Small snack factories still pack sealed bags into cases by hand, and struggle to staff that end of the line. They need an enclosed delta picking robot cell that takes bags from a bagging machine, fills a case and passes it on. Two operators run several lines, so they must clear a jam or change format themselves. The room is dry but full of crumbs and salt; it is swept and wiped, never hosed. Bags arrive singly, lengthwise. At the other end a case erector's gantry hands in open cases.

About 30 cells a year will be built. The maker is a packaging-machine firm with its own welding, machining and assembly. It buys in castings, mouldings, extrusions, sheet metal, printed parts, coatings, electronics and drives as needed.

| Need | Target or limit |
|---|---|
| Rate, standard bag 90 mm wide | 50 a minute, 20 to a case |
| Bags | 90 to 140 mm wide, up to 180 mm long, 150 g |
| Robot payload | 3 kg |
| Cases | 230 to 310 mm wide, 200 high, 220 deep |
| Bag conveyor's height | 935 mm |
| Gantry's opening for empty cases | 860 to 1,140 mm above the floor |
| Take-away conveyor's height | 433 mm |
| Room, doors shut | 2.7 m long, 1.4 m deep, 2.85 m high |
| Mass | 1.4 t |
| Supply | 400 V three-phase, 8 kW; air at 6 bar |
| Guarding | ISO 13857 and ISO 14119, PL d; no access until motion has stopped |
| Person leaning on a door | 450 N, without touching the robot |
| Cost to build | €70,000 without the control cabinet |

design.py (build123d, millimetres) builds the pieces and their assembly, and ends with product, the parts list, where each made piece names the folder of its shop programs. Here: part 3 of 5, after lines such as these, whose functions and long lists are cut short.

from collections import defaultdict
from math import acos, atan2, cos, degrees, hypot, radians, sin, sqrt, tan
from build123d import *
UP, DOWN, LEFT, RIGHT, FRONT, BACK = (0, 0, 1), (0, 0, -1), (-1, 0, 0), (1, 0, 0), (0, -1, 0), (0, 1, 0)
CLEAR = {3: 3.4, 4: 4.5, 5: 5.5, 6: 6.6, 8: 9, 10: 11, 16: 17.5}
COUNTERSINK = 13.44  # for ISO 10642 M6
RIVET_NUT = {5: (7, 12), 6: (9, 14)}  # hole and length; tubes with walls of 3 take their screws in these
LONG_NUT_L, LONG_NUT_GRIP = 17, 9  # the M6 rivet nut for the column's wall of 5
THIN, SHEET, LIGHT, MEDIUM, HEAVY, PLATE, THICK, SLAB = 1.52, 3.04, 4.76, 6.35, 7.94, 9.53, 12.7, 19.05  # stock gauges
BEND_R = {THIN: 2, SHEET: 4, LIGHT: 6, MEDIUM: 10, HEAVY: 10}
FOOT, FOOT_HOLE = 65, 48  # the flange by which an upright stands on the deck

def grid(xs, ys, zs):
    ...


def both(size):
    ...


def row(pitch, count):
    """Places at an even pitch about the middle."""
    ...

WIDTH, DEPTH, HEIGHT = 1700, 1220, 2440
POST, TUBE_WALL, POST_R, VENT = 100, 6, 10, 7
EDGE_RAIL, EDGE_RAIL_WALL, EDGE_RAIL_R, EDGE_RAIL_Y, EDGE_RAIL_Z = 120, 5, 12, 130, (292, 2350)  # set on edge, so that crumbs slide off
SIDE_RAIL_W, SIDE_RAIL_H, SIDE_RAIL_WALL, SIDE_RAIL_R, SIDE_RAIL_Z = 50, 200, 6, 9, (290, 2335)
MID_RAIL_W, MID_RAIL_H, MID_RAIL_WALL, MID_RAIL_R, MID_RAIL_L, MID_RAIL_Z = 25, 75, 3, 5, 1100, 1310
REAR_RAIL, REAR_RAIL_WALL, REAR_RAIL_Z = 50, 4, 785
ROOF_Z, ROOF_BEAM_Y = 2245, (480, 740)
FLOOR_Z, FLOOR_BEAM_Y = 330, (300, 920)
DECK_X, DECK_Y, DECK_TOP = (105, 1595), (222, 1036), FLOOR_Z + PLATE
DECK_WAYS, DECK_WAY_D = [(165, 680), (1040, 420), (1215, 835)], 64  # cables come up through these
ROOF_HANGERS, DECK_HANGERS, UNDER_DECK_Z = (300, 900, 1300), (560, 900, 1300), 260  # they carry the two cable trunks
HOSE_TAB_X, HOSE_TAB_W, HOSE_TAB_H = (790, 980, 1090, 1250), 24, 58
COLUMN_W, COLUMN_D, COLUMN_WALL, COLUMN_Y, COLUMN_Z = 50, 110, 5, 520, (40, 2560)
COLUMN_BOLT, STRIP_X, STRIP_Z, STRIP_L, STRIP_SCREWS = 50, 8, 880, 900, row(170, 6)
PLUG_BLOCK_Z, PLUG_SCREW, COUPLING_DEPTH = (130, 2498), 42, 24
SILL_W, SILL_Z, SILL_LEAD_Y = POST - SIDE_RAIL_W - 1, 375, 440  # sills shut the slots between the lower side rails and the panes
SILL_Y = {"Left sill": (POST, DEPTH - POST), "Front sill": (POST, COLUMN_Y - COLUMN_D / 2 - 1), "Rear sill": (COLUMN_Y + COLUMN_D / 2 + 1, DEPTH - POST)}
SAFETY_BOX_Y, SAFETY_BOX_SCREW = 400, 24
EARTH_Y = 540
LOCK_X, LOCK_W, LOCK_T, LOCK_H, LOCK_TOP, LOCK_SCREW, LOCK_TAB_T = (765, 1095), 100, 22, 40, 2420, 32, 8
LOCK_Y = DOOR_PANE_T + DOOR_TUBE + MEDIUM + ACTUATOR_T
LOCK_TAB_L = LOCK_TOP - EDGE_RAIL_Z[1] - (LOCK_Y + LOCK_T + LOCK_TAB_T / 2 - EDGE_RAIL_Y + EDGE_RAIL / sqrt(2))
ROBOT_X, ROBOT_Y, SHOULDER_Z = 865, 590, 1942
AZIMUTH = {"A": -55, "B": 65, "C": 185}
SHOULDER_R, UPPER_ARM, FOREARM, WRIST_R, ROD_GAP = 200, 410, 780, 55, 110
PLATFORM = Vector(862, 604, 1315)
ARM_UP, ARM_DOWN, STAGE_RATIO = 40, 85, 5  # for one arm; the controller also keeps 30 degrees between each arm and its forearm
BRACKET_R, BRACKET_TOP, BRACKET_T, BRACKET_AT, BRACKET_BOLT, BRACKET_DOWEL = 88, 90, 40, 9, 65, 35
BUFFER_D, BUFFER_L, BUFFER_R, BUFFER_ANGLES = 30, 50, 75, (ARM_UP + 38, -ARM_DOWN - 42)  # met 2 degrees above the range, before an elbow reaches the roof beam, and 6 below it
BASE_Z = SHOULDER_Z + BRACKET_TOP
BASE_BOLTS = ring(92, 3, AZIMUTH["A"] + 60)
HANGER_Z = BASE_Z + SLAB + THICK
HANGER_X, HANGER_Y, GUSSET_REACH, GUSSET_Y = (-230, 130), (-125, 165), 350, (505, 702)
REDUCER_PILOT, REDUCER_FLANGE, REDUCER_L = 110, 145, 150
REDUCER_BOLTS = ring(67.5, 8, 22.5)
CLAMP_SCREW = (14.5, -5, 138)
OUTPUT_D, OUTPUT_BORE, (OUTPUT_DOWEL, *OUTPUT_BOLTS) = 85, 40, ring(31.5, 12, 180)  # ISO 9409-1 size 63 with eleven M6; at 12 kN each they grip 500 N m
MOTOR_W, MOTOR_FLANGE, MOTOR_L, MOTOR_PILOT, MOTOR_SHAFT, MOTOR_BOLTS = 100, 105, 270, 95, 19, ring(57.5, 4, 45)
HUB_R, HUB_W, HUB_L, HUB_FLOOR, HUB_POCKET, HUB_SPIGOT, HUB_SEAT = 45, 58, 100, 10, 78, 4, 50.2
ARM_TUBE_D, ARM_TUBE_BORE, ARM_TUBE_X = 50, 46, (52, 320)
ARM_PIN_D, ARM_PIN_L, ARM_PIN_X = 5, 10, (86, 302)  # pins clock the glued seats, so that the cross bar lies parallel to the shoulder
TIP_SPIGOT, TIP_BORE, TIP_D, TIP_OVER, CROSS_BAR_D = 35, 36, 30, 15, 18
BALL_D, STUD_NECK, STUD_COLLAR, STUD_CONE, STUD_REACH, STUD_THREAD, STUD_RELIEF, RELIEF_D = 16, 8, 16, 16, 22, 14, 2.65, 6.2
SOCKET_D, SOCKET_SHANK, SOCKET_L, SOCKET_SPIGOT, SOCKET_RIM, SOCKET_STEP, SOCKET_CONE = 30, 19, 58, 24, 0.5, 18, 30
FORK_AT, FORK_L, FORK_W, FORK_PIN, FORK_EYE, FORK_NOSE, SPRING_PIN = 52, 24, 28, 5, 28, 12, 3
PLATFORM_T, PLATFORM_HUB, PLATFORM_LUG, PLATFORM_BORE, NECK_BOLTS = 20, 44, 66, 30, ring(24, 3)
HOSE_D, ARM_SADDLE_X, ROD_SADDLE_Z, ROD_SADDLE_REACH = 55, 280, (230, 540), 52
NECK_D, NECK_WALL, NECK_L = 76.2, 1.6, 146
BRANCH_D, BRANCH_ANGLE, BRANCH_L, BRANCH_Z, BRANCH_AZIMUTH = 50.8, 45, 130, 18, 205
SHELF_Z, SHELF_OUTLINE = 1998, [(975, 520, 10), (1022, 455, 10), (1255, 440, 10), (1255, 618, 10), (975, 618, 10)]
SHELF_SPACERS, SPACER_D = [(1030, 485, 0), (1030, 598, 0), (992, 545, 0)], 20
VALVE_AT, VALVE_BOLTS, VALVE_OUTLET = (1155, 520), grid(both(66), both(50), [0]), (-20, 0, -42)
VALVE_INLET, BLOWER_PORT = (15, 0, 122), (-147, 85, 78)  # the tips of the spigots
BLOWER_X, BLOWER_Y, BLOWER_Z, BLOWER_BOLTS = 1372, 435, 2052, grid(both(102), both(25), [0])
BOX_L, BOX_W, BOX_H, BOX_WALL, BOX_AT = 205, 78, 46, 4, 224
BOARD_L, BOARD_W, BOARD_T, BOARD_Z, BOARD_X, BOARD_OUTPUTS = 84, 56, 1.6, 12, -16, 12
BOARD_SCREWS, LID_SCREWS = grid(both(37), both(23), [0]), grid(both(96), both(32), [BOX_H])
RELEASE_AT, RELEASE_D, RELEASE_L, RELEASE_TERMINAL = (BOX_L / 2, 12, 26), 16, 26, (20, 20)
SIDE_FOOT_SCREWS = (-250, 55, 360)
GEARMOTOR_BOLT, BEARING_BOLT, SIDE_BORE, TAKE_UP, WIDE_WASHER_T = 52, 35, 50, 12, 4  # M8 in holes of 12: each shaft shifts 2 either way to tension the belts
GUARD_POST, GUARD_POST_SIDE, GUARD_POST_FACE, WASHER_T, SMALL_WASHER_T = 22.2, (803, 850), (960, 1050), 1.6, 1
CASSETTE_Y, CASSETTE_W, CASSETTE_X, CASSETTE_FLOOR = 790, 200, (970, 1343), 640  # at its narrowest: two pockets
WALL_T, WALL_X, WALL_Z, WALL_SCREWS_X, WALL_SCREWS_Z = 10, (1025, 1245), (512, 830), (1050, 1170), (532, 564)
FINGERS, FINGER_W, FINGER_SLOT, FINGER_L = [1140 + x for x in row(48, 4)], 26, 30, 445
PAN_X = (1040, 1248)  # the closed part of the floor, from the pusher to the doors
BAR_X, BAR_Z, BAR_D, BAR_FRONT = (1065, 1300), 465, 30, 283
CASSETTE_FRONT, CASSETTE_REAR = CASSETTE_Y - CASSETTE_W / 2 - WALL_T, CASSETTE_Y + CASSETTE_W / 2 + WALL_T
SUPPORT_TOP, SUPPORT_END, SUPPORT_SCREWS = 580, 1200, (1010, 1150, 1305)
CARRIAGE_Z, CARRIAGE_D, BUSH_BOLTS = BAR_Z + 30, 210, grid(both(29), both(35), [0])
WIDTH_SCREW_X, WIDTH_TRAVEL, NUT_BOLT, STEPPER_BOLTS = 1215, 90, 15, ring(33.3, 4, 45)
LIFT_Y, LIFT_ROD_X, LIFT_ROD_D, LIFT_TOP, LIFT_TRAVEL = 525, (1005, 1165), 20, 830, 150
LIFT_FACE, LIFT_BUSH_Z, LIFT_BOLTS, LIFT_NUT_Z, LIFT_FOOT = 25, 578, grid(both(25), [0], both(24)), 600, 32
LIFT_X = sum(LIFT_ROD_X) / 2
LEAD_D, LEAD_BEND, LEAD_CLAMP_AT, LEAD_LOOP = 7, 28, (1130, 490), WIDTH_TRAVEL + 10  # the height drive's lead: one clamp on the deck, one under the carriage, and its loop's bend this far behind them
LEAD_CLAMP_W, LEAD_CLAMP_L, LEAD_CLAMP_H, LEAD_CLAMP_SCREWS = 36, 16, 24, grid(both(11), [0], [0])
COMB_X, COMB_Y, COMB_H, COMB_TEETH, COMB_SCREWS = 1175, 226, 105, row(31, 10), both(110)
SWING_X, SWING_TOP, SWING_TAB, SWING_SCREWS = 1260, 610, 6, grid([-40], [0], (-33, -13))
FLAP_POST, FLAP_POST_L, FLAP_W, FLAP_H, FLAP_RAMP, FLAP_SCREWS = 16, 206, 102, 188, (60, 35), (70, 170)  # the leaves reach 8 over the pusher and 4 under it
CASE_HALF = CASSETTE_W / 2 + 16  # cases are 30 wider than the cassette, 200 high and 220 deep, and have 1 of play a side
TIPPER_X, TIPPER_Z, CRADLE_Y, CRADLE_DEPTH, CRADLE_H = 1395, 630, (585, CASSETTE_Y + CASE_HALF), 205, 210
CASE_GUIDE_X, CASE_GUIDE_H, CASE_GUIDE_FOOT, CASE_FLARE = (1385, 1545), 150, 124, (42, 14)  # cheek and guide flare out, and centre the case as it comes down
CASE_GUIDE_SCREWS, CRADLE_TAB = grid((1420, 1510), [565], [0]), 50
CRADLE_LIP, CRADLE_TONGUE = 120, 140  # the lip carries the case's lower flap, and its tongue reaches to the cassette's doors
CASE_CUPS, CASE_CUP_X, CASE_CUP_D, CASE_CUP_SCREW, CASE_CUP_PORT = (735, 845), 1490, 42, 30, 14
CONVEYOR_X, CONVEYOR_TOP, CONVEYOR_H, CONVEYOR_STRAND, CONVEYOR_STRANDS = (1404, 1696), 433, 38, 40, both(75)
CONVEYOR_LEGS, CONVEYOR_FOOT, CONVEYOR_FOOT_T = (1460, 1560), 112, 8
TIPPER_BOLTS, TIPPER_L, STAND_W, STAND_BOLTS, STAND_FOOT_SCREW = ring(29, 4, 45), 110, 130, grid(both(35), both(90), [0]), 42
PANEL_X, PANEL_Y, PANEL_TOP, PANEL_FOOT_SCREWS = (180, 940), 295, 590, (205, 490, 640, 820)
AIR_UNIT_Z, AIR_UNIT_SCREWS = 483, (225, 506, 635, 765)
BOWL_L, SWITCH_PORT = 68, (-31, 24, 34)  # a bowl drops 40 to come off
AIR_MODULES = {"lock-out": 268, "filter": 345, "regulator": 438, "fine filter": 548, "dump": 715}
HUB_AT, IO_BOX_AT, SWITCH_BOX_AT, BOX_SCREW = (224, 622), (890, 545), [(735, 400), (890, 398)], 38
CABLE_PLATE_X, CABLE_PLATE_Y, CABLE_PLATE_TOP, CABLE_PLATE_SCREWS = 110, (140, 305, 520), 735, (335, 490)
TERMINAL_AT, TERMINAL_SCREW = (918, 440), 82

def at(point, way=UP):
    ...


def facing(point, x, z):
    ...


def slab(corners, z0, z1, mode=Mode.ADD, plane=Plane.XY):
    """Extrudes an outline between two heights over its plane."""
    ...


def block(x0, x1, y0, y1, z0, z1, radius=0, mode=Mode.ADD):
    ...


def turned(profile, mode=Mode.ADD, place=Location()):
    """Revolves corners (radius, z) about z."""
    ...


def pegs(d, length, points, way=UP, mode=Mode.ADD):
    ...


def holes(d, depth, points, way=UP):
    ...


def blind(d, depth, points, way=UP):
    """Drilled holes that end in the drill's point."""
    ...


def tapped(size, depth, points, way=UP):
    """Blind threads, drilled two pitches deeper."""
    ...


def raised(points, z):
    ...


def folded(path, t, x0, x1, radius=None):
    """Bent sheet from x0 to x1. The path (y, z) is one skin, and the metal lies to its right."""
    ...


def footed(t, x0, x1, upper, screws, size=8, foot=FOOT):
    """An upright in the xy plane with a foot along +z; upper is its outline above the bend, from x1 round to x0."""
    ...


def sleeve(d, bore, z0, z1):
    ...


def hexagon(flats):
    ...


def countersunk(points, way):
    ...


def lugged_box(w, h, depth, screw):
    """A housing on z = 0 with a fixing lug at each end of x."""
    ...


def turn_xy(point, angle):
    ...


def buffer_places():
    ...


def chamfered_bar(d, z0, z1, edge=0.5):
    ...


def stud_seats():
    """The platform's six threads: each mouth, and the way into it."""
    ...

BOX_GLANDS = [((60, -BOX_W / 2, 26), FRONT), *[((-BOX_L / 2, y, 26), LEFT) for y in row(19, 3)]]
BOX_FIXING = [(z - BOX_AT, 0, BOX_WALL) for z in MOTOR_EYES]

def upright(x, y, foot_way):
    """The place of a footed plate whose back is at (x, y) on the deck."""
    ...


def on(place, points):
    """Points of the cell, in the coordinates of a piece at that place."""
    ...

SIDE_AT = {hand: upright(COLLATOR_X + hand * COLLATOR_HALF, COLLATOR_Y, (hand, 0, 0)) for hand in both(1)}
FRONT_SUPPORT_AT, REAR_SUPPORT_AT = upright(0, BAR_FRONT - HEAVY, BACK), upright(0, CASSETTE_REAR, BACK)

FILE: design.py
CARRIAGE_AT = Plane((0, CASSETTE_FRONT, CARRIAGE_Z), x_dir=LEFT, z_dir=UP).location
FLOOR_AT = Plane((0, LIFT_Y + LIFT_FACE, CASSETTE_FLOOR), x_dir=LEFT, z_dir=DOWN).location
COMB_AT, PANEL_AT = upright(COMB_X, COMB_Y, BACK), upright(0, PANEL_Y, FRONT)
STAND_Y = CRADLE_Y[1] + MEDIUM + TIPPER_L
STAND_AT = upright(TIPPER_X, STAND_Y + HEAVY, FRONT)
CABLE_PLATE_AT = upright(CABLE_PLATE_X, 0, RIGHT)
DECK_CLAMP_AT, CARRIAGE_CLAMP_AT = facing((*LEAD_CLAMP_AT, DECK_TOP), RIGHT, UP), facing((*LEAD_CLAMP_AT, CARRIAGE_Z), RIGHT, DOWN)


def bar_support(place, y, steps):
    """steps: its outline above the bend, as (x, z, radius) in the cell."""
    footed(HEAVY, -CASSETTE_X[1], -CASSETTE_X[0], [(-x, z - DECK_TOP, r) for x, z, r in steps], [-x for x in SUPPORT_SCREWS])
    holes(CLEAR[10], HEAVY, on(place, grid(BAR_X, [y], [BAR_Z])))


def make_front_bar_support():
    with BuildPart() as part:
        bar_support(FRONT_SUPPORT_AT, BAR_FRONT - HEAVY, [(x, BAR_Z + 20, 10) for x in CASSETTE_X])
    return part.part


def stepper_screws():
    return [(WIDTH_SCREW_X + u, CASSETTE_REAR, BAR_Z + v) for u, v, _ in STEPPER_BOLTS]


def make_rear_bar_support():
    with BuildPart() as part:
        bar_support(REAR_SUPPORT_AT, CASSETTE_REAR, [(CASSETTE_X[0], SUPPORT_TOP, 10), (SUPPORT_END, SUPPORT_TOP, 10), (SUPPORT_END, BAR_Z + 35, 6), (CASSETTE_X[1], BAR_Z + 35, 10)])
        holes(CLEAR[5], HEAVY, on(REAR_SUPPORT_AT, stepper_screws()))
        holes(6, HEAVY, on(REAR_SUPPORT_AT, grid(WALL_SCREWS_X, [CASSETTE_REAR], WALL_SCREWS_Z)))
    return part.part


def guide_rod(d, length, size):
    with BuildPart() as part:
        pegs(d, length, [(0, 0, 0)])
        tapped(size, 2 * size + 4, [(0, 0, 0)])
        tapped(size, 2 * size + 4, [(0, 0, length)], DOWN)
    return part.part


def make_guide_bar():
    return guide_rod(BAR_D, CASSETTE_REAR - BAR_FRONT, 10)


def make_lift_rod():
    return guide_rod(LIFT_ROD_D, LIFT_TOP - CARRIAGE_Z - HEAVY, 8)


def make_bar_bushing():
    """Runs along y; its top is z = 0."""
    drop = BAR_Z - CARRIAGE_Z
    with BuildPart() as part:
        slab([(-39, 0), (-39, -22), (-27, -34), (-27, drop - 27, 20), (27, drop - 27, 20), (27, -34), (39, -22), (39, 0)], -48, 48, plane=Plane.XZ)
        holes(BAR_D + 0.04, 96, [(0, -48, drop)], BACK)
        holes(6, 16, BUSH_BOLTS, DOWN)
    return part.part


def bushing_screws(z):
    return [(x + u, LIFT_Y + v, z) for x in BAR_X for u, v, _ in BUSH_BOLTS]


def make_carriage():
    x0, x1 = -CASSETTE_X[1], -CASSETTE_X[0]
    with BuildPart() as part:
        folded([(CARRIAGE_D, 0), (0, 0), (0, SUPPORT_TOP - CARRIAGE_Z)], HEAVY, -SUPPORT_END, x1)
        block(x0, x1, BEND_R[HEAVY] + HEAVY + 2, CARRIAGE_D, 0, HEAVY)
        fillet(part.edges().filter_by(Axis.Z).group_by(Axis.Y)[-1], 10)
        holes(CLEAR[6], HEAVY, on(CARRIAGE_AT, bushing_screws(CARRIAGE_Z)))
        holes(CLEAR[8], HEAVY, on(CARRIAGE_AT, grid(LIFT_ROD_X, [LIFT_Y], [CARRIAGE_Z])))
        holes(CLEAR[5], HEAVY, on(CARRIAGE_AT, grid([WIDTH_SCREW_X + x for x in both(NUT_BOLT)], [LIFT_Y - 25], [CARRIAGE_Z])))
        holes(5, HEAVY, on(CARRIAGE_AT, grid([LIFT_X + x for x in both(LIFT_FOOT)], [LIFT_Y], [CARRIAGE_Z])))
        holes(6, HEAVY, on(CARRIAGE_AT, grid(WALL_SCREWS_X, [CASSETTE_FRONT], WALL_SCREWS_Z)), BACK)
        holes(6, HEAVY, on(CARRIAGE_AT, [spot(CARRIAGE_CLAMP_AT, p) for p in LEAD_CLAMP_SCREWS]))
    return part.part


def make_cable_clamp():
    """Stands on z = 0; the lead runs through it along y."""
    with BuildPart() as part:  # its two halves and their rubber insert are drawn as one
        block(*both(LEAD_CLAMP_W / 2), *both(LEAD_CLAMP_L / 2), 0, LEAD_CLAMP_H, 3)
        holes(LEAD_D, LEAD_CLAMP_L, [(0, -LEAD_CLAMP_L / 2, LEAD_CLAMP_H / 2)], BACK)
        holes(CLEAR[6], LEAD_CLAMP_H, LEAD_CLAMP_SCREWS)
    return part.part


def make_width_drive():
    """Stepper motor on z = 0, with its lead screw along z."""
    with BuildPart() as part:
        block(-28.5, 28.5, -28.5, 28.5, 0, 96, 4)
        pegs(12, CASSETTE_REAR - LIFT_Y + WIDTH_TRAVEL + 55, [(0, 0, 0)])
        holes(5, 12, STEPPER_BOLTS)
    return part.part


def make_width_nut():
    drop = BAR_Z - CARRIAGE_Z
    with BuildPart() as part:
        block(-22, 22, -18, 18, drop - 16, 0, 3)
        holes(12.06, 36, [(0, -18, drop)], BACK)
        holes(5, 12, grid(both(NUT_BOLT), [0], [0]), DOWN)
    return part.part


def make_height_drive():
    with BuildPart() as part:
        lugged_box(46, 46, 70, LIFT_FOOT)
        pegs(12, LIFT_TOP + PLATE - CARRIAGE_Z - HEAVY, [(0, 0, 0)])
    return part.part


def lift_block(bore, length, bolts):
    """Runs along z; its flange lies on y = LIFT_FACE."""
    with BuildPart() as part:
        block(-18, 18, -18, LIFT_FACE, -length / 2, length / 2, 3)
        block(-32, 32, LIFT_FACE - 10, LIFT_FACE, -length / 2, length / 2)
        holes(bore, length, [(0, 0, -length / 2)])
        holes(CLEAR[5], 10, [(x, LIFT_FACE, z) for x, _, z in bolts], FRONT)
    return part.part


LIFT_NUT_BOLTS = [(x, 0, 0) for x, _, z in LIFT_BOLTS if z > 0]


def make_lift_bushing():
    return lift_block(LIFT_ROD_D + 0.04, 84, LIFT_BOLTS)


def make_height_nut():
    return lift_block(12.06, 32, LIFT_NUT_BOLTS)


def make_lift_tie():
    half = (LIFT_ROD_X[1] - LIFT_ROD_X[0]) / 2
    with BuildPart() as part:
        block(-half - 18, half + 18, -18, 18, 0, PLATE, 10)
        holes(CLEAR[8], PLATE, grid(both(half), [0], [0]))
        holes(12.4, PLATE, [(0, 0, 0)])
    return part.part


def lift_screws(y):
    return [(x + u, y, LIFT_BUSH_Z + v) for x in LIFT_ROD_X for u, _, v in LIFT_BOLTS] + [(LIFT_X + u, y, LIFT_NUT_Z) for u, _, _ in LIFT_NUT_BOLTS]


def make_cassette_floor():
    """A pan on four fingers, which reach through both walls; its back hangs down to the lift."""
    x0, x1, root = -FINGERS[-1] - FINGER_W / 2, -CASSETTE_X[0], 44
    with BuildPart() as part:
        folded([(root, 0), (0, 0), (0, CASSETTE_FLOOR - LIFT_BUSH_Z + 42)], HEAVY, x0, x1, 15)
        for x in FINGERS:
            slab([(-x - FINGER_W / 2, root), (-x + FINGER_W / 2, root), (-x + FINGER_W / 2, FINGER_L, 5), (-x - FINGER_W / 2, FINGER_L, 5)], 0, HEAVY)
        block(-PAN_X[1], -PAN_X[0], *[CASSETTE_Y - LIFT_Y - LIFT_FACE + y for y in both(CASSETTE_W / 2 - 2)], 0, HEAVY, 5)
        holes(5, HEAVY, on(FLOOR_AT, lift_screws(LIFT_Y + LIFT_FACE)), BACK)
    return part.part


def make_cassette_wall():
    """x as in the cell, y its height."""
    (z0, z1), half, bottom = WALL_Z, FINGER_SLOT / 2, CASSETTE_FLOOR - HEAVY - 4
    slots = [c for x in FINGERS[::-1] for c in ((x + half, z1, 2), (x + half, bottom, 7), (x - half, bottom, 7), (x - half, z1, 2))]
    with BuildPart() as part:
        slab([(WALL_X[0], z0, 4), (SWING_X - 22, z0, 4), (SWING_X - 22, SWING_TOP + 4, 7), (WALL_X[1], SWING_TOP + 12, 4), (WALL_X[1], z1, 4), *slots, (WALL_X[0], z1, 4)], 0, WALL_T)
        holes(CLEAR[6], WALL_T, grid(WALL_SCREWS_X, WALL_SCREWS_Z, [0]))
        holes(5, WALL_T, [(SWING_X + x, SWING_TOP + z, 0) for x, _, z in SWING_SCREWS])
    return part.part


def make_door_actuator():
    """Its top is z = 0; the tab at -x lies on the cassette's wall."""
    with BuildPart() as part:
        block(-20, 20, -20, 20, -83, 0, 6)
        block(-52, -19, -SWING_TAB / 2, SWING_TAB / 2, -43, -3)
        turned([(0, 0), (4.03, 0), (4.03, -20), (15, -20), (15, -60), (0, -60)], Mode.SUBTRACT)
        holes(CLEAR[5], SWING_TAB, [(x, -SWING_TAB / 2, z) for x, _, z in SWING_SCREWS], BACK)
    return part.part


def make_door_actuator_shaft():
    with BuildPart() as part:
        turned([(0, 22), (3.99, 22), (3.99, -20.05), (14.9, -20.05), (14.9, -59.95), (0, -59.95)])
        block(3, 5, -5, 5, 5, 22, mode=Mode.SUBTRACT)
    return part.part


def make_flap_post():
    half = FLAP_POST / 2
    with BuildPart() as part:
        block(-half, half, -half, half, 0, FLAP_POST_L)
        blind(8, 20, [(0, 0, 0)])
        holes(4, half, [(half, 0, 11)], LEFT)
        holes(5, FLAP_POST, grid([-half], [0], FLAP_SCREWS), RIGHT)
    return part.part


def make_cassette_door():
    """Open, it stands inside the case's flaps: it spreads the side flap, and its ramps lift the upper one."""
    x0, x1, half = -FLAP_POST / 2, FLAP_W - FLAP_POST / 2, FLAP_H / 2
    ramp = [(x1, half - FLAP_RAMP[1], 10), (x1 - FLAP_RAMP[0], half, 10), (x0, half, 5)]
    with BuildPart() as part:
        slab([(x, -y, r) for x, y, r in ramp[::-1]] + ramp, 0, THIN)
        holes(CLEAR[5], THIN, grid([0], both((FLAP_SCREWS[1] - FLAP_SCREWS[0]) / 2), [0]))
    return part.part


def make_comb():
    """Keeps dropped bags off the guide bars."""
    half, lean = COMB_TEETH[-1] + 40, 30
    with BuildPart() as part:
        folded([(COMB_H + lean, lean), (COMB_H, 0), (0, 0), (0, 42)], SHEET, -half, half)
        for x in COMB_TEETH:
            block(x - 3, x + 3, 22, 2 * COMB_H, -1, 2 * lean, 2, Mode.SUBTRACT)
        holes(CLEAR[6], SHEET, grid(COMB_SCREWS, [0], [28]), BACK)
    return part.part


def make_tipper_stand():
    half, high = STAND_W / 2, TIPPER_Z - DECK_TOP
    with BuildPart() as part:
        footed(HEAVY, -half, half, [(half, high + 130, 15), (-half, high + 130, 15)], both(STAND_FOOT_SCREW))
        holes(CLEAR[8], HEAVY, [(x, y + high, 0) for x, y, _ in STAND_BOLTS])
    return part.part


# The tipper's pieces lie about the pivot, with z toward the front; z = 0 is the actuator's flange.
def make_tipper_actuator():
    with BuildPart() as part:
        block(-50, 50, -130, 130, -TIPPER_L, -14, 8)
        turned([(0, -14), (30.05, -14), (30.05, -30), (40, -30), (40, -60), (0, -60)], Mode.SUBTRACT)
        holes(8, 18, raised(STAND_BOLTS, -TIPPER_L))
    return part.part


def make_tipper_flange():
    with BuildPart() as part:
        turned([(0, 0), (40, 0), (40, -13.9), (30, -13.9), (30, -30.05), (39.9, -30.05), (39.9, -59.95), (0, -59.95)])
        holes(6, 12, TIPPER_BOLTS, DOWN)
    return part.part


CRADLE_TOP = CASSETTE_FLOOR - 8 - TIPPER_Z  # the inside of a case with walls of 4 lies under the cassette's floor


def make_cradle_cheek():
    """Its face z = MEDIUM is the case's rear guide."""
    x0, x1, top, root = CASE_GUIDE_X[0] - TIPPER_X, CRADLE_DEPTH + 8, CRADLE_TOP + CASE_GUIDE_H, 110
    with BuildPart() as part:
        folded([(top + CASE_FLARE[0], -CASE_FLARE[1]), (top, 0), (root, 0)], MEDIUM, x0, x1)
        slab([(-42, -42, 41), (42, -42, 20), (x1, -8, 8), (x1, root), (x0, root), (-42, 36, 30)], 0, MEDIUM)
        countersunk(raised(TIPPER_BOLTS, MEDIUM), DOWN)
    return part.part


CASE_GUIDE_AT = facing((sum(CASE_GUIDE_X) / 2, CASSETTE_Y - CASE_HALF, TIPPER_Z + CRADLE_TOP), RIGHT, FRONT)
CRADLE_AT = facing((TIPPER_X + CRADLE_DEPTH, sum(CRADLE_Y) / 2, TIPPER_Z + CRADLE_TOP - LIGHT), BACK, UP)


def make_case_guide():
    """Its face z = 0 is the case's front guide; its slotted foot is set as far as the cassette is widened."""
    half = (CASE_GUIDE_X[1] - CASE_GUIDE_X[0]) / 2
    with BuildPart() as part:
        folded([(CASE_GUIDE_H + CASE_FLARE[0], CASE_FLARE[1]), (CASE_GUIDE_H, 0), (0, 0), (0, CASE_GUIDE_FOOT)], SHEET, -half, half)
        with BuildSketch(Plane.XZ):
            with Locations(*[(x, z - WIDTH_TRAVEL / 2) for x, _, z in on(CASE_GUIDE_AT, CASE_GUIDE_SCREWS)]):
                SlotCenterToCenter(WIDTH_TRAVEL, CLEAR[6], rotation=90)
        extrude(amount=SHEET, both=True, mode=Mode.SUBTRACT)
    return part.part


def make_cradle():
    """The case lies on its floor, along y, against its back, along z. The back is three tines, which sink between the conveyor's strands."""
    half, middle = (CRADLE_Y[1] - CRADLE_Y[0]) / 2, CASSETTE_Y - sum(CRADLE_Y) / 2
    cups = [(y - sum(CRADLE_Y) / 2, TIPPER_X + CRADLE_DEPTH - CASE_CUP_X, 0) for y in CASE_CUPS]
    with BuildPart() as part:
        folded([(CRADLE_DEPTH + CRADLE_LIP, 0), (0, 0), (0, CRADLE_H - 15)], LIGHT, -half, half)
        block(*[middle + x for x in both(CASSETTE_W / 2 - 2)], CRADLE_DEPTH, CRADLE_DEPTH + CRADLE_TONGUE, 0, LIGHT, 5)
        (tab, near, _), (_, far, _) = guide = raised(on(CRADLE_AT, CASE_GUIDE_SCREWS), 0)
        block(tab - 15, tab + CRADLE_TAB, far - 20, near + 20, 0, LIGHT, 8)
        holes(6, LIGHT, guide)
        for x in CONVEYOR_STRANDS:
            block(*[middle + x + u for u in both(CONVEYOR_STRAND / 2 + 5)], -20, 30, 0, CRADLE_H, 5, Mode.SUBTRACT)
        holes(CASE_CUP_D + 4, LIGHT, cups)
        holes(5, LIGHT, [(x, y + v, 0) for x, y, _ in cups for v in both(CASE_CUP_SCREW)])
    return part.part


def make_case_cup():
    """Its flange lies under the cradle's floor, z = 0, and its lip stands just proud of it; the air passes through along y."""
    r, lip = CASE_CUP_D / 2, LIGHT + 1
    with BuildPart() as part:
        block(*both(CASE_CUP_SCREW + 7), *both(r + 5), -4, 0, 8)
        turned([(0, -22), (10, -22), (10, 0), (r, lip - 1), (r, lip), (r - 2, lip), (3, 1), (3, -CASE_CUP_PORT - 3), (0, -CASE_CUP_PORT - 3)])
        holes(6, 22, [(0, -11, -CASE_CUP_PORT)], BACK)
        holes(CLEAR[5], 4, grid(both(CASE_CUP_SCREW), [0], [-4]))
    return part.part


# The conveyor's pieces lie about its drive shaft, with x and z as in the cell.
CONVEYOR_AT = Pos(CONVEYOR_X[1] - CONVEYOR_H / 2, CASSETTE_Y, CONVEYOR_TOP - CONVEYOR_H / 2)
CONVEYOR_SCREWS = on(CONVEYOR_AT, grid(CONVEYOR_LEGS, [CASSETTE_Y + y for y in both(CONVEYOR_FOOT)], [DECK_TOP + CONVEYOR_FOOT_T]))
CONVEYOR_HALF = CONVEYOR_STRANDS[1] + CONVEYOR_STRAND / 2


def make_case_conveyor():
    r, length = CONVEYOR_H / 2, CONVEYOR_X[1] - CONVEYOR_X[0]
    with BuildPart() as part:  # the belts are drawn in one with their rails
        for y in CONVEYOR_STRANDS:
            with BuildSketch(Plane.XZ.offset(y)):
                with Locations((r - length / 2, 0)):
                    SlotOverall(length, CONVEYOR_H)
            extrude(amount=CONVEYOR_STRAND / 2, both=True)
        block(-2 * r, r, *both(CONVEYOR_STRANDS[1]), -r, r - 5)
        for x, _, top in CONVEYOR_SCREWS[::2]:
            block(x - 10, x + 10, *both(CONVEYOR_HALF), top, 5 - r)
            block(x - 15, x + 15, *both(CONVEYOR_FOOT + 12), top - CONVEYOR_FOOT_T, top, 4)
        holes(CLEAR[6], CONVEYOR_FOOT_T, CONVEYOR_SCREWS, DOWN)
        holes(12.06, 2 * CONVEYOR_HALF, [(0, -CONVEYOR_HALF, 0)], BACK)
        holes(22.06, 60.1, [(0, -30.05, 0)], BACK)
    return part.part


def make_case_conveyor_shaft():
    with BuildPart() as part:
        pegs(12, 2 * CONVEYOR_HALF, [(0, -CONVEYOR_HALF, 0)], BACK)
        pegs(22, 60, [(0, -30, 0)], BACK)
    return part.part


# ======================================================================== air panel


def panel_screws(z=0):
    """Threads of the boxes on the panel, by piece."""
    pair = lambda x, y: [(x + u, y - DECK_TOP, z) for u in both(BOX_SCREW)]
    return {"Sensor hub": pair(*HUB_AT), "Valve box": pair(*IO_BOX_AT), "Pressure switch": [p for spot in SWITCH_BOX_AT for p in pair(*spot)]}


def make_air_panel():
    (x0, x1), top = PANEL_X, PANEL_TOP - DECK_TOP
    with BuildPart() as part:
        footed(LIGHT, x0, x1, [(x1, top + 50, 8), (840, top + 50, 8), (840, top, 8), (270, top, 3), (270, top + 60, 8), (x0, top + 60, 8)], PANEL_FOOT_SCREWS, 6)
        holes(5, LIGHT, [p for points in panel_screws().values() for p in points] + grid(AIR_UNIT_SCREWS, [AIR_UNIT_Z + 26 - DECK_TOP], [0]))
    return part.part


# The air unit's parts stand on the panel's face, with x as in the cell and y = 0 on the air line.
def make_air_unit():
    with BuildPart() as part:
        block(AIR_UNIT_SCREWS[0] - 10, AIR_UNIT_SCREWS[-1] + 10, 16, 36, 0, 6, 3)
        pegs(26, 540, [(222, 0, 34)], RIGHT)
        for x in AIR_MODULES.values():
            block(x - 31, x + 31, -28, 28, 3, 62, 5)
        pegs(16, 62, [(AIR_MODULES["regulator"] + 45, 0, 34)], BACK)
        pegs(20, 38, [(AIR_MODULES["regulator"] + 17, 68, 34)], RIGHT)
        pegs(34, 12, [(AIR_MODULES["regulator"], 0, 62)])
        for x in (AIR_MODULES["filter"], AIR_MODULES["fine filter"]):  # screwed covers
            block(x - 27, x + 27, -24, 24, 62, 65, 3)
            pegs(6, 1.5, grid((x - 21, x + 21), both(18), [65]))
        holes(CLEAR[5], 6, grid(AIR_UNIT_SCREWS, [26], [0]))
    return part.part


def make_lock_out_knob():
    with BuildPart() as part:
        turned([(0, 0), (22, 0), (22, 6), (26, 6), (26, 58, 10), (0, 58)])
    return part.part


def make_filter_bowl():
    with BuildPart() as part:
        turned([(0, 0), (17, 0), (17, BOWL_L - 8, 8), (5, BOWL_L - 8), (5, BOWL_L), (0, BOWL_L)])
    return part.part


def make_regulator_knob():
    with BuildPart() as part:
        turned([(0, 0), (24, 0), (28, 8), (28, 52, 6), (0, 52)])
    return part.part


def make_dump_valve_coil():
    with BuildPart() as part:
        block(-12, 12, -20, 20, 0, 42, 4)
    return part.part


def make_sensor_hub():
    with BuildPart() as part:
        lugged_box(62, 48, 24, BOX_SCREW)
        pegs(13, 14, grid(row(19, 3), both(11), [24]))
    return part.part


def make_valve_box():
    with BuildPart() as part:
        lugged_box(62, 185, 85, BOX_SCREW)
        pegs(12, 6, [(-12, 28, 85)])
    return part.part


def make_pressure_switch():
    with BuildPart() as part:
        lugged_box(62, 86, 66, BOX_SCREW)
        pegs(11, 8, [SWITCH_PORT], LEFT)
    return part.part


def make_valve_terminal():
    with BuildPart() as part:
        lugged_box(150, 66, 45, TERMINAL_SCREW)
        for x in row(23, 6):
            block(x - 10, x + 10, -30, 30, 45, 95, 2)
    return part.part


def make_cable_plate():
    (nose, y0, y1), top = CABLE_PLATE_Y, CABLE_PLATE_TOP - DECK_TOP
    with BuildPart() as part:
        footed(LIGHT, y0, y1, [(y1, top, 8), (nose, top, 8), (nose, 170, 8), (y0, 170, 20)], CABLE_PLATE_SCREWS, 6)
        holes(18, LIGHT, grid([y0 + 60 + y for y in row(46, 5)], [top - 75], [0]))
    return part.part


def deck_fixings():
    """For each upright: its place, screw size and the screws' seats on its foot."""
    seats = lambda xs, t, z=FOOT_HOLE: grid(xs, [t], [z])
    return {"Left collator side": (SIDE_AT[-1], 8, seats([-u for u in SIDE_FOOT_SCREWS], HEAVY)),
            "Right collator side": (SIDE_AT[1], 8, seats(SIDE_FOOT_SCREWS, HEAVY)),
            "Front bar support": (FRONT_SUPPORT_AT, 8, seats([-x for x in SUPPORT_SCREWS], HEAVY)),
            "Rear bar support": (REAR_SUPPORT_AT, 8, seats([-x for x in SUPPORT_SCREWS], HEAVY)),
            "Tipper stand": (STAND_AT, 8, seats(both(STAND_FOOT_SCREW), HEAVY)),
            "Air panel": (PANEL_AT, 6, seats(PANEL_FOOT_SCREWS, LIGHT)),
            "Cable plate": (CABLE_PLATE_AT, 6, seats(CABLE_PLATE_SCREWS, LIGHT)),
            "Comb": (COMB_AT, 6, seats(COMB_SCREWS, SHEET, 28))}


def deck_threads():
    threads = {5: [(TERMINAL_AT[0], TERMINAL_AT[1] + y) for y in both(TERMINAL_SCREW)], 6: [tuple((CONVEYOR_AT * Pos(p)).position) for p in CONVEYOR_SCREWS], 8: []}
    threads[6] += [spot(DECK_CLAMP_AT, p) for p in LEAD_CLAMP_SCREWS]
    for place, size, seats in deck_fixings().values():
        threads[size] += [tuple((place * Pos(p)).position) for p in seats]
    return threads


# ======================================================================== standard parts


def screw(d, length, head, key):
    """head: the half section of the head over z = 0."""
    with BuildPart() as part:
        turned([(0, -length), (0.4 * d, -length), (d / 2, 0.1 * d - length), *head, (0, head[-1][1])])
        slab(hexagon(key), head[-1][1] - 0.45 * d, head[-1][1], Mode.SUBTRACT)
    return part.part

def make_cap_screw(d, length):
    head, key = {4: (7, 3), 5: (8.5, 4), 6: (10, 5), 8: (13, 6), 10: (16, 8), 16: (24, 14)}[d]
    return screw(d, length, [(d / 2, 0), (head / 2, 0), (head / 2, 0.9 * d), (head / 2 - 0.1 * d, d)], key)


def make_button_screw(d, length):
    head, key = {3: (5.7, 2), 4: (7.6, 2.5), 5: (9.5, 3), 6: (10.5, 4)}[d]
    return screw(d, length, [(d / 2, 0), (head / 2, 0), (head / 2, 0.08 * d), (0.42 * head, 0.3 * d), (0.4 * d + 0.3, 0.55 * d)], key)


def make_pane_screw():
    return screw(6, 20, [(3, 0), (6.8, 0), (6.8, 1.2), (5, 1.2), (4.2, 2.4), (2.7, 3.3)], 4)


def make_countersunk_screw(d, length):
    return screw(d, length, [(d / 2, (d - COUNTERSINK) / 2), (COUNTERSINK / 2, 0)], 4)


def make_set_screw(d, length):
    return screw(d, length, [(d / 2, 0)], d / 2)


def make_dowel(d, length):
    with BuildPart() as part:
        chamfered_bar(d, 0, length, 0.1 * d)
    return part.part


def make_diamond_pin(d, length):
    """Relieved along x where it stands out, so that it only clocks what a spigot or a round dowel centres."""
    with BuildPart() as part:
        chamfered_bar(d - 0.02, -length / 2, length / 2, 0.1 * d)
        for side in both(d):
            slab([(0.15 * side, 0.53 * d), (0.4 * side, 0), (0.15 * side, -0.53 * d), (side, -0.53 * d), (side, 0.53 * d)], -length / 2, 0, Mode.SUBTRACT)
    return part.part


def make_spring_pin():
    return make_dowel(SPRING_PIN, FORK_NOSE)  # drawn solid, as it sits in its hole


def make_fork_pin():
    return make_dowel(FORK_PIN, FORK_W)  # drawn solid, as it sits in its hole


def make_arm_pin():
    return make_dowel(ARM_PIN_D, ARM_PIN_L)  # drawn solid, as it sits in its hole


def make_rivet_nut(size):
    """Flush at z = 0; the thread begins behind the part that is upset."""
    d, length = RIVET_NUT[size]
    with BuildPart() as part:  # head and bulge are left off
        sleeve(d, size, -length, 0)
        holes(size + 1, size, [(0, 0, 0)], DOWN)
    return part.part


def make_long_rivet_nut():
    with BuildPart() as part:  # head and bulge are left off
        sleeve(RIVET_NUT[6][0], 6, -LONG_NUT_L, 0)
        holes(7, LONG_NUT_GRIP, [(0, 0, 0)], DOWN)
    return part.part


def make_lock_nut():
    with BuildPart() as part:
        slab(hexagon(8), 0, 4.7)
        turned([(0, 4.7), (3.75, 4.7), (3.2, 6.2), (0, 6.2)])
        holes(5, 6.2, [(0, 0, 0)])
    return part.part


def make_gland_nut():
    with BuildPart() as part:
        slab(hexagon(15), 0, 2.8)
        holes(12, 2.8, [(0, 0, 0)])
    return part.part


def make_thin_nut():
    with BuildPart() as part:
        slab(hexagon(24), 0, 8)
        holes(16, 8, [(0, 0, 0)])
    return part.part


def washer(d, bore, t):
    with BuildPart() as part:
        sleeve(d, bore, 0, t)
    return part.part


def make_wide_washer():
    return washer(21, 8.4, WIDE_WASHER_T)


def make_washer_m6():
    return washer(12, 6.4, WASHER_T)


def make_washer_m5():
    return washer(10, 5.3, SMALL_WASHER_T)


def make_sealing_washer():
    return washer(10, 5.3, 1)


def make_knurled_nut():
    with BuildPart() as part:
        turned([(3, 0), (6, 0), (6, 7.8), (12, 7.8), (12, 13.8), (3, 13.8)])
    return part.part


def make_cable_gland():
    with BuildPart() as part:
        turned([(0, -8), (6, -8), (6, 5.5), (8.3, 5.5), (8.3, 17), (6, 22), (0, 22)])
        slab(hexagon(15), 0, 3.5)
        holes(6.5, 30, [(0, 0, -8)])
    return part.part


# ======================================================================== where each copy goes, in the order of assembly

PLACES, BODIES = defaultdict(list), {"frame": []}
ORDER, JOINS, JOINTS, STOPS, LOOPS, COUPLES, DRIVES, CABLES = [], [], [], [], [], [], [], []


def spot(place, point=(0, 0, 0)):
    return [round(v, 4) for v in (place * Pos(point)).position]


def toward(place, way=UP):
    return [round(v, 6) for v in (place * Pos(way)).position - place.position]


def copy(piece, place, body="frame"):
    PLACES[piece].append(place)
    name = f"{piece}-{len(PLACES[piece])}"
    BODIES.setdefault(body, []).append(name)
    return name


def step(names, way=None, travel=60):
    """way: the direction that the copies come from, or their path, from their place outward."""
    ORDER.append({"put": names, **({} if not way else {"path": way} if isinstance(way[0], list) else {"from": list(way), "travel": travel})})
    return names


def put(piece, place, way=None, travel=60, body="frame", **joins):
    """One copy in one step; joins, such as weld=[...], name what it is joined to."""
    name = step([copy(piece, place, body)], way, travel)[0]
    JOINS.extend([name, other, how] for how, others in joins.items() for other in others)
    return name


def put_unit(parts, way, travel=60):
    """The parts (piece, place, body) of one bought unit, in one step."""
    return step([copy(*part) for part in parts], way, travel)


def screws(piece, place, seats, way=UP, body="frame", travel=40):
    """Screws whose heads sit at these points of a place, and look this way."""
    return step([copy(piece, place * at(p, way), body) for p in seats], toward(place, way), travel)


def rivet_nuts(size, tube, place, seats, way, body="frame"):
    JOINS.extend([nut, tube, "crimp"] for nut in screws(f"Rivet nut M{size}", place, seats, way, body, 20))


def washered(piece, place, seats):
    """Screws on the wide washers that cover the holes for tensioning."""
    screws("Wide washer", place, seats)
    screws(piece, place, [(x, y, z + WIDE_WASHER_T) for x, y, z in seats])


def grouped(name, first, way, travel=60):
    """The steps from the first one on are done on the bench; the result then goes in as one."""
    ORDER[first:] = [{"group": name, "steps": ORDER[first:]}]
    step([f"@{name}"], way, travel)


def joint(name, kind, parent, place, axis=UP, span=None, moves=None, **more):
    JOINTS.append({"name": name, "type": kind, "on": parent, "moves": moves or name, "at": spot(place), "axis": toward(place, axis), **({"range": span} if span else {}), **more})


def drive(name, by, rated, peak, speed, brake=False):
    DRIVES.append({"joint": name, "by": by, "rated": rated, "peak": peak, "speed": speed, "brake": brake})


def stand_on_deck(piece, way=UP, travel=60):
    place, size, seats = deck_fixings()[piece]
    name = put(piece, place, way, travel)
    screws("Cap screw M8x16" if size == 8 else "Cap screw M6x12", place, seats, BACK, travel=70)
    return name


def shoulder_angle(arm, platform):
    """Degrees below level at which an upper arm stands when the platform is there."""
    x, y, z = turn_xy(tuple(Vector(platform) - Vector(ROBOT_X, ROBOT_Y, SHOULDER_Z)), -AZIMUTH[arm])
    x += WRIST_R - SHOULDER_R
    return degrees(atan2(-z, x) - acos((x * x + y * y + z * z + UPPER_ARM**2 - FOREARM**2) / (2 * UPPER_ARM * hypot(x, z))))


SHOULDER_AT = {arm: Pos(ROBOT_X, ROBOT_Y, SHOULDER_Z) * Rot(0, 0, a) * Pos(SHOULDER_R, 0, 0) for arm, a in AZIMUTH.items()}
ARM_AT = {arm: place * Rot(0, shoulder_angle(arm, PLATFORM), 0) for arm, place in SHOULDER_AT.items()}
FLANGE = facing((0, -HUB_W / 2, 0), RIGHT, FRONT)
MOTOR_AT = {arm: place * FLANGE * Pos(0, 0, REDUCER_L) for arm, place in SHOULDER_AT.items()}
BOX_PLACE = MOTOR_AT["A"] * facing((MOTOR_W / 2, 0, BOX_AT), UP, RIGHT)
NECK_AT = Pos(PLATFORM) * Pos(0, 0, -PLATFORM_T / 2 - MEDIUM - NECK_L)
BRANCH_AT = NECK_AT * Rot(0, 0, BRANCH_AZIMUTH) * Pos(0, 0, BRANCH_Z) * Rot(0, BRANCH_ANGLE, 0)
HEAD_AT = NECK_AT * Pos(0, 0, -SHEET)
VALVE_PLACE, BLOWER_PLACE = Pos(*VALVE_AT, SHELF_Z + PLATE), Pos(BLOWER_X, BLOWER_Y, BLOWER_Z)
COLUMN_X = WIDTH - COLUMN_W / 2
SAFETY_BOX_AT, EARTH_AT = [facing((WIDTH - POST + SIDE_RAIL_W / 2, y, SIDE_RAIL_Z[0] + SIDE_RAIL_H / 2), FRONT, UP) for y in (SAFETY_BOX_Y, EARTH_Y)]
COUPLING_AT = facing((COLUMN_X, COLUMN_Y + COLUMN_D / 2, PLUG_BLOCK_Z[0]), UP, BACK)
OVER_RAIL = [[0, 0, 60], [0, -DEPTH, 0]]  # the way in over the front rail
SIDES = [Location(), Pos(0, DEPTH, 0) * Rot(0, 0, 180)]  # the front and the rear of the cell
ENDS = [Location(), Pos(WIDTH, DEPTH, 0) * Rot(0, 0, 180)]  # its left and its right end


def build_frame():
    """MIG-welded in a jig, then painted."""
    along_x = lambda y, z: facing((WIDTH / 2, y, z), BACK, RIGHT)
    along_y = lambda x, z: facing((x, DEPTH / 2, z), RIGHT, FRONT)
    posts, sides = {}, {}
    for right, x in enumerate((POST / 2, WIDTH - POST / 2)):
        for rear, y in enumerate((POST / 2, DEPTH - POST / 2)):
            posts[right, rear] = put("Right post" if right != rear else "Left post", Pos(x, y, HEIGHT / 2) * Rot(0, 0, 180 * rear), UP if posts else None)
            put("Post end", Pos(x, y, 0), FRONT, 120, weld=[posts[right, rear]])
            put("Post end", Pos(x, y, HEIGHT - SLAB), UP, weld=[posts[right, rear]])
        pair, out = [posts[right, 0], posts[right, 1]], RIGHT if right else LEFT
        for top, z in enumerate(SIDE_RAIL_Z):
            sides[right, top] = put("Column rail" if right else "Side rail", along_y(x - out[0] * SIDE_RAIL_W / 2, z), out, 120, weld=pair)
        put("Mid rail" if right else "Infeed rail", ENDS[right] * along_y(-out[0] * MID_RAIL_W / 2, MID_RAIL_Z), out, weld=pair)
    put("Left sill", ENDS[1] * Pos(WIDTH - POST + SIDE_RAIL_W, POST, SILL_Z), LEFT, weld=[sides[0, 0]])
    for piece in ("Front sill", "Rear sill"):
        put(piece, Pos(WIDTH - POST + SIDE_RAIL_W, SILL_Y[piece][0], SILL_Z), RIGHT, weld=[sides[1, 0]])
    floor = [put("Beam", along_x(y, FLOOR_Z - POST / 2), UP, 200, weld=[sides[0, 0], sides[1, 0]]) for y in FLOOR_BEAM_Y]
    roof = [put("Beam", along_x(y, ROOF_Z + POST / 2), UP, 250, weld=[sides[0, 1], sides[1, 1]]) for y in ROOF_BEAM_Y]
    deck = put("Deck", Pos(0, 0, FLOOR_Z), UP, 100, weld=floor)
    for x in DECK_HANGERS:
        put("Deck hanger", facing((x, COLUMN_Y, UNDER_DECK_Z), BACK, LEFT), DOWN, weld=[deck])
    for x in ROOF_HANGERS:
        put("Roof hanger", facing((x, COLUMN_Y, PLUG_BLOCK_Z[1]), BACK, RIGHT), UP, weld=roof[:1])
    edges = {}
    for rear, y in enumerate((EDGE_RAIL_Y, DEPTH - EDGE_RAIL_Y)):
        for top, z in enumerate(EDGE_RAIL_Z):
            ends = [sides[right, top] for right in (0, 1)] + [posts[right, rear] for right in (0, 1)]
            edges[rear, top] = put("Edge rail", along_x(y, z) * Rot(0, 0, 45 - 90 * rear), BACK if rear else FRONT, 250, weld=ends)
        for x in LOCK_X:
            put("Interlock tab", Pos(x, 0, 0) * SIDES[rear] * Pos(0, LOCK_Y + LOCK_T + LOCK_TAB_T / 2, LOCK_TOP - LOCK_TAB_L), UP, weld=[edges[rear, 1]])
    put("Rear rail", along_x(DEPTH - POST + REAR_RAIL / 2 + POST_R, REAR_RAIL_Z), BACK, 120, weld=[posts[0, 1], posts[1, 1]])
    for x in HOSE_TAB_X:
        put("Hose tab", facing((x, EDGE_RAIL_Y + EDGE_RAIL_R, EDGE_RAIL_Z[0] - EDGE_RAIL / sqrt(2) + EDGE_RAIL_R), BACK, RIGHT), DOWN, weld=[edges[0, 0]])
    gussets = [put("Hanger gusset", facing((ROBOT_X, y + THICK, HANGER_Z + SLAB), RIGHT, FRONT), DOWN, weld=[beam]) for y, beam in zip(GUSSET_Y, roof)]
    hanger = put("Hanger plate", Pos(ROBOT_X, ROBOT_Y, HANGER_Z), DOWN, weld=gussets)
    for p in BASE_BOLTS:
        put("Hanger pad", Pos(ROBOT_X, ROBOT_Y, HANGER_Z - THICK) * Pos(p), DOWN, weld=[hanger])
    put("Blower pad", Pos(BLOWER_X, BLOWER_Y, ROOF_Z - THICK), DOWN, weld=roof[:1])


def build_column():
    put("Column", Pos(COLUMN_X, COLUMN_Y, COLUMN_Z[0]), UP, HEIGHT)
    screws("Cap screw M6x12", Pos(COLUMN_X - COLUMN_W / 2 + COLUMN_WALL, COLUMN_Y, 0), [(0, 0, z + dz) for z in SIDE_RAIL_Z for dz in both(COLUMN_BOLT)], RIGHT)
    strip = facing((COLUMN_X + STRIP_X, COLUMN_Y - COLUMN_D / 2, STRIP_Z), RIGHT, FRONT)
    put("Column strip", strip, FRONT)
    screws("Cap screw M5x12", strip, grid([0], STRIP_SCREWS, [LIGHT]))
    for z in PLUG_BLOCK_Z:
        lugged("Plug block", facing((WIDTH - COLUMN_W, COLUMN_Y, z), UP, LEFT), PLUG_SCREW)
    lugged("Air coupling", COUPLING_AT, PLUG_SCREW)
    lugged("Safety box", SAFETY_BOX_AT, SAFETY_BOX_SCREW)
    for x, y in DECK_WAYS:
        put("Deck grommet", Pos(x, y, FLOOR_Z), UP, snap=["Deck-1"])
    put("Earth lug", EARTH_AT, UP)
    screws("Cap screw M6x12", EARTH_AT, [(0, 0, 1.2)])


def lugged(piece, place, screw_x, way=None):
    put(piece, place, way or toward(place))
    screws("Cap screw M5x12", place, grid(both(screw_x), [0], [6]), travel=110)


def build_shoulder(arm):
    fixed, turning, motor = SHOULDER_AT[arm] * FLANGE, ARM_AT[arm] * FLANGE, MOTOR_AT[arm]
    upper, rotor, stage, back = f"upper arm {arm}", f"rotor {arm}", f"first stage {arm}", toward(fixed)
    bracket = fixed * Pos(0, 0, BRACKET_AT)
    name = put("Drive bracket", bracket, DOWN)
    put("Dowel 8x24", bracket * at((-BRACKET_DOWEL, BRACKET_TOP - 12, BRACKET_T / 2), BACK), UP, press=[name])
    put("Diamond pin 8x24", bracket * facing((BRACKET_DOWEL, BRACKET_TOP, BRACKET_T / 2), RIGHT, FRONT), UP, glue=[name])  # with retaining compound
    screws("Cap screw M10x35, thread lock", bracket, grid(both(BRACKET_BOLT), [BRACKET_TOP + SLAB], [BRACKET_T / 2]), BACK)
    _, output, first, sun, *_ = put_unit([("Reducer housing", fixed), ("Reducer output", turning, upper), ("Reducer first stage", fixed, stage), ("Reducer input", fixed, rotor),
                                          ("Output seal", fixed * Pos(0, 0, 6)), ("Output bearing", fixed * Pos(0, 0, 15)), ("Output bearing", fixed * Pos(0, 0, 33)), ("Input bearing", fixed * Pos(0, 0, 106))], back)
    screws("Cap screw M5x20, thread lock", fixed, raised(REDUCER_BOLTS, BRACKET_AT + BRACKET_T + 8))
    _, stator, shaft, *_ = put_unit([("Motor housing", motor), ("Motor stator", motor), ("Motor rotor", motor, rotor), ("Motor bearing", motor * Pos(0, 0, 2)), ("Motor bearing", motor * Pos(0, 0, 150)),
                                     ("Motor brake", motor), ("Motor encoder", motor)], back)
    JOINS.append([shaft, sun, "clamp"])
    screws("Cap screw M8x25, thread lock", motor, raised(MOTOR_BOLTS, 12))
    screws("Cap screw M5x12", fixed, [CLAMP_SCREW], FRONT, rotor, 100)
    for p in buffer_places():
        put("Arm buffer", bracket * at(p, DOWN), toward(fixed, DOWN))
    screws("Cap screw M10x70, 12.9, thread lock", bracket, raised(buffer_places(), -BUFFER_L), DOWN, travel=80)
    put("Diamond pin 6x16", turning * Pos(OUTPUT_DOWEL), toward(fixed, DOWN), body=upper, glue=[output])  # with retaining compound

    start, link = len(ORDER), ARM_AT[arm]
    out = toward(link, RIGHT)
    hub = put("Arm hub", turning, body=upper)
    tube = put("Arm tube", link * facing((ARM_TUBE_X[0], 0, 0), BACK, RIGHT), out, body=upper, glue=[hub])
    if arm == "C":
        put("Arm saddle", link * facing((ARM_SADDLE_X, 0, 0), BACK, RIGHT), out, ARM_TUBE_X[1], upper, glue=[tube])
    tip = put("Arm tip", link * facing((ARM_TUBE_X[1], 0, 0), DOWN, RIGHT), out, body=upper, glue=[tube])
    put("Cross bar", link * facing((UPPER_ARM, 0, 0), RIGHT, BACK), toward(link, BACK), body=upper, glue=[tip])
    for x, across, seat in zip((*ARM_PIN_X, UPPER_ARM), (HUB_W, ARM_TUBE_D, TIP_D), (hub, tip, tip)):
        put("Arm pin", link * at((x, 0, across / 2), DOWN), toward(link), 20, upper, press=[seat])
    for side in both(1):
        put("Ball stud", link * at((UPPER_ARM, side * ROD_GAP / 2, 0), (0, -side, 0)), toward(link, (0, side, 0)), 20, upper)  # with thread lock
    grouped(upper, start, toward(link, BACK), 30)
    screws("Hardened washer", turning, raised(OUTPUT_BOLTS, -HUB_FLOOR), DOWN, upper, 80)  # captive on their screws
    screws("Cap screw M6x20, 12.9, thread lock", turning, raised(OUTPUT_BOLTS, -HUB_FLOOR - WASHER_T), DOWN, upper, 80)

    angle, shoulder = shoulder_angle(arm, PLATFORM), f"shoulder {arm}"
    joint(shoulder, "hinge", "frame", SHOULDER_AT[arm], BACK, [round(-ARM_UP - angle, 1), round(ARM_DOWN - angle, 1)], upper)  # the controller also keeps the head inside the guards
    for body, driver, pair in ((stage, shoulder, [first, output]), (rotor, stage, [sun, first])):
        joint(body, "hinge", "frame", SHOULDER_AT[arm], BACK)
        COUPLES.append({"follows": body, "drive": driver, "ratio": STAGE_RATIO, "between": pair, "unit": True})
    drive(shoulder, [stator, shaft], 110, 200, 1080, True)


def build_robot():
    """Base, drives, upper arms and valve are built on a stand, and hoisted in as one."""
    start, base = len(ORDER), Pos(ROBOT_X, ROBOT_Y, BASE_Z)
    put("Base plate", base)
    for arm in AZIMUTH:
        build_shoulder(arm)
    shelf = Pos(*VALVE_AT, SHELF_Z)
    step([copy("Shelf spacer", Pos(x, y, SHELF_Z + PLATE)) for x, y, _ in SHELF_SPACERS], DOWN, 30)
    put("Valve shelf", shelf, RIGHT, 300)
    screws("Cap screw M10x50, thread lock", Location(), raised(SHELF_SPACERS, SHELF_Z), DOWN, travel=80)
    valve = put("Vacuum valve", VALVE_PLACE, UP)
    screws("Cap screw M6x20", shelf, VALVE_BOLTS, DOWN)
    for tip, x, way in ((VALVE_OUTLET, RIGHT, DOWN), (VALVE_INLET, UP, RIGHT)):
        put("Hose cuff", VALVE_PLACE * facing(tip, x, way), way, clamp=[valve])
    out = toward(BOX_PLACE)
    put("Brake box", BOX_PLACE, out)
    screws("Sealing washer", BOX_PLACE, BOX_FIXING)
    screws("Cap screw M5x12, thread lock", BOX_PLACE, raised(BOX_FIXING, BOX_WALL + 1))
    for point, way in BOX_GLANDS:
        put("Cable gland", BOX_PLACE * at(point, way), toward(BOX_PLACE, way), 20)
    put("Release button", BOX_PLACE * at(RELEASE_AT, RIGHT), toward(BOX_PLACE, RIGHT), 40)
    board = BOX_PLACE * Pos(BOARD_X, 0, BOARD_Z)
    put("Brake board", board, out)
    screws("Button screw M3x6", board, raised(BOARD_SCREWS, BOARD_T))
    put("Brake box lid", BOX_PLACE * Pos(0, 0, BOX_H), out)
    screws("Button screw M4x12", BOX_PLACE, raised(LID_SCREWS, BOX_H + 3))
    grouped("robot", start, [[0, 0, -300], [0, -DEPTH, 0]])
    screws("Cap screw M16x50, thread lock", base, BASE_BOLTS, DOWN, travel=280)
    start, blower = len(ORDER), BLOWER_PLACE
    name = put("Blower", blower)
    put("Hose cuff", blower * facing(BLOWER_PORT, UP, LEFT), LEFT, clamp=[name])
    grouped("blower", start, FRONT, 160)
    screws("Cap screw M8x20, thread lock", blower, raised(BLOWER_BOLTS, ROOF_Z - THICK - BLOWER_Z - 10), DOWN)


def rod_place(arm, side):
    """A forearm rod: z from its elbow ball to its wrist ball, x toward its fellow."""
    elbow = Vector(spot(ARM_AT[arm], (UPPER_ARM, side * ROD_GAP / 2, 0)))
    along = (PLATFORM + Vector(turn_xy((WRIST_R, side * ROD_GAP / 2, 0), AZIMUTH[arm])) - elbow).normalized()
    across = Vector(toward(ARM_AT[arm], (0, -side, 0)))
    return facing(elbow, across - along * across.dot(along), along)


def clear_of(arm, side):
    """The way of a forearm's piece: off its balls, away from the robot, and out of the cell."""
    away = Vector(toward(rod_place(arm, side), BACK))
    return [toward(ARM_AT[arm], (0, side * 25, 0)), [round(v, 1) for v in away * (-120 if away.Z > 0 else 120)], [0, DEPTH if arm == "B" else -DEPTH, 0]]


def build_rod(arm, side):
    body, place, start = f"rod {arm}{(side + 3) // 2}", rod_place(arm, side), len(ORDER)
    rod = put("Forearm rod", place * Pos(0, 0, SOCKET_L), body=body)
    for z in ROD_SADDLE_Z[::-1] * (arm == "C" and side > 0):
        put("Rod saddle", place * Pos(0, 0, z) * Rot(0, 0, -90), toward(place, DOWN), z, body, glue=[rod])
    sockets = []
    for end in (place, place * Pos(0, 0, FOREARM) * Rot(180, 0, 0)):
        sockets.append(put("Socket", end, toward(end, DOWN), 30, body, glue=[rod]))
        put("Socket cup", end * at((0, 0, 0), LEFT), toward(end, RIGHT), 20, body, press=sockets[-1:])
    grouped(body, start, clear_of(arm, side))
    joint(f"elbow {body[4:]}", "ball", f"upper arm {arm}", Pos(place.position) * Rot(0, 0, AZIMUTH[arm]), BACK, [-35, 35], body)
    return body, sockets


def build_platform(way):
    start, place = len(ORDER), Pos(PLATFORM) * Rot(0, 0, AZIMUTH["A"])
    put("Platform", place, body="platform")
    for mouth, into in stud_seats():
        put("Ball stud", place * at(Vector(mouth) - Vector(into) * STUD_REACH, into), toward(place, -Vector(into)), 16, "platform")  # with thread lock
    grouped("platform", start, way, 20)


def build_forearms():
    for arm in AZIMUTH:
        across = toward(ARM_AT[arm], BACK)
        first = build_rod(arm, -1)
        if arm == "A":
            build_platform(across)
        pin_way = toward(rod_place(arm, -1), BACK)
        pin_way = pin_way if pin_way[2] > 0 else [-v for v in pin_way]
        links = {}
        for end, z in (("upper", FORK_AT), ("lower", FOREARM - FORK_AT)):
            body, start = f"{end} spring {arm}", len(ORDER)
            link = links[body] = facing(spot(rod_place(arm, -1), (0, 0, z)), across, Vector(across).cross(Vector(pin_way)))
            put("Forearm spring", link * Pos(ROD_GAP / 2, 0, 0), body=body)
            for fork in (link, link * Pos(ROD_GAP, 0, 0) * Rot(0, 0, 180)):
                name = put("Spring fork", fork, toward(fork, LEFT), 20, body)
                put("Spring pin", fork * at((FORK_EYE, -FORK_NOSE / 2, 0), BACK), toward(fork, FRONT), 20, body, press=[name])
            grouped(body, start, clear_of(arm, 1))
        second = build_rod(arm, 1)
        for k, (body, link) in enumerate(links.items()):
            for x, (rod, sockets) in ((0, first), (ROD_GAP, second)):
                put("Fork pin", link * at((x, -FORK_W / 2, 0), BACK), [-v for v in pin_way], 80, rod, press=[sockets[k]])
            joint(body, "hinge", first[0], link, BACK)
            LOOPS.append({"between": [body, second[0]], "at": spot(link, (ROD_GAP, FORK_W / 2 - 2, 0)), "axis": pin_way})
        for side, (rod, _) in zip(both(1), (first, second)):
            wrist = spot(rod_place(arm, side), (0, 0, FOREARM))
            if rod == "rod A1":
                joint("wrist A1", "ball", rod, Pos(wrist) * Rot(0, 0, AZIMUTH[arm]), BACK, [-35, 35], "platform")
            else:
                LOOPS.append({"between": [rod, "platform"], "type": "ball", "at": wrist})  # an open socket, which the spring keeps on its ball
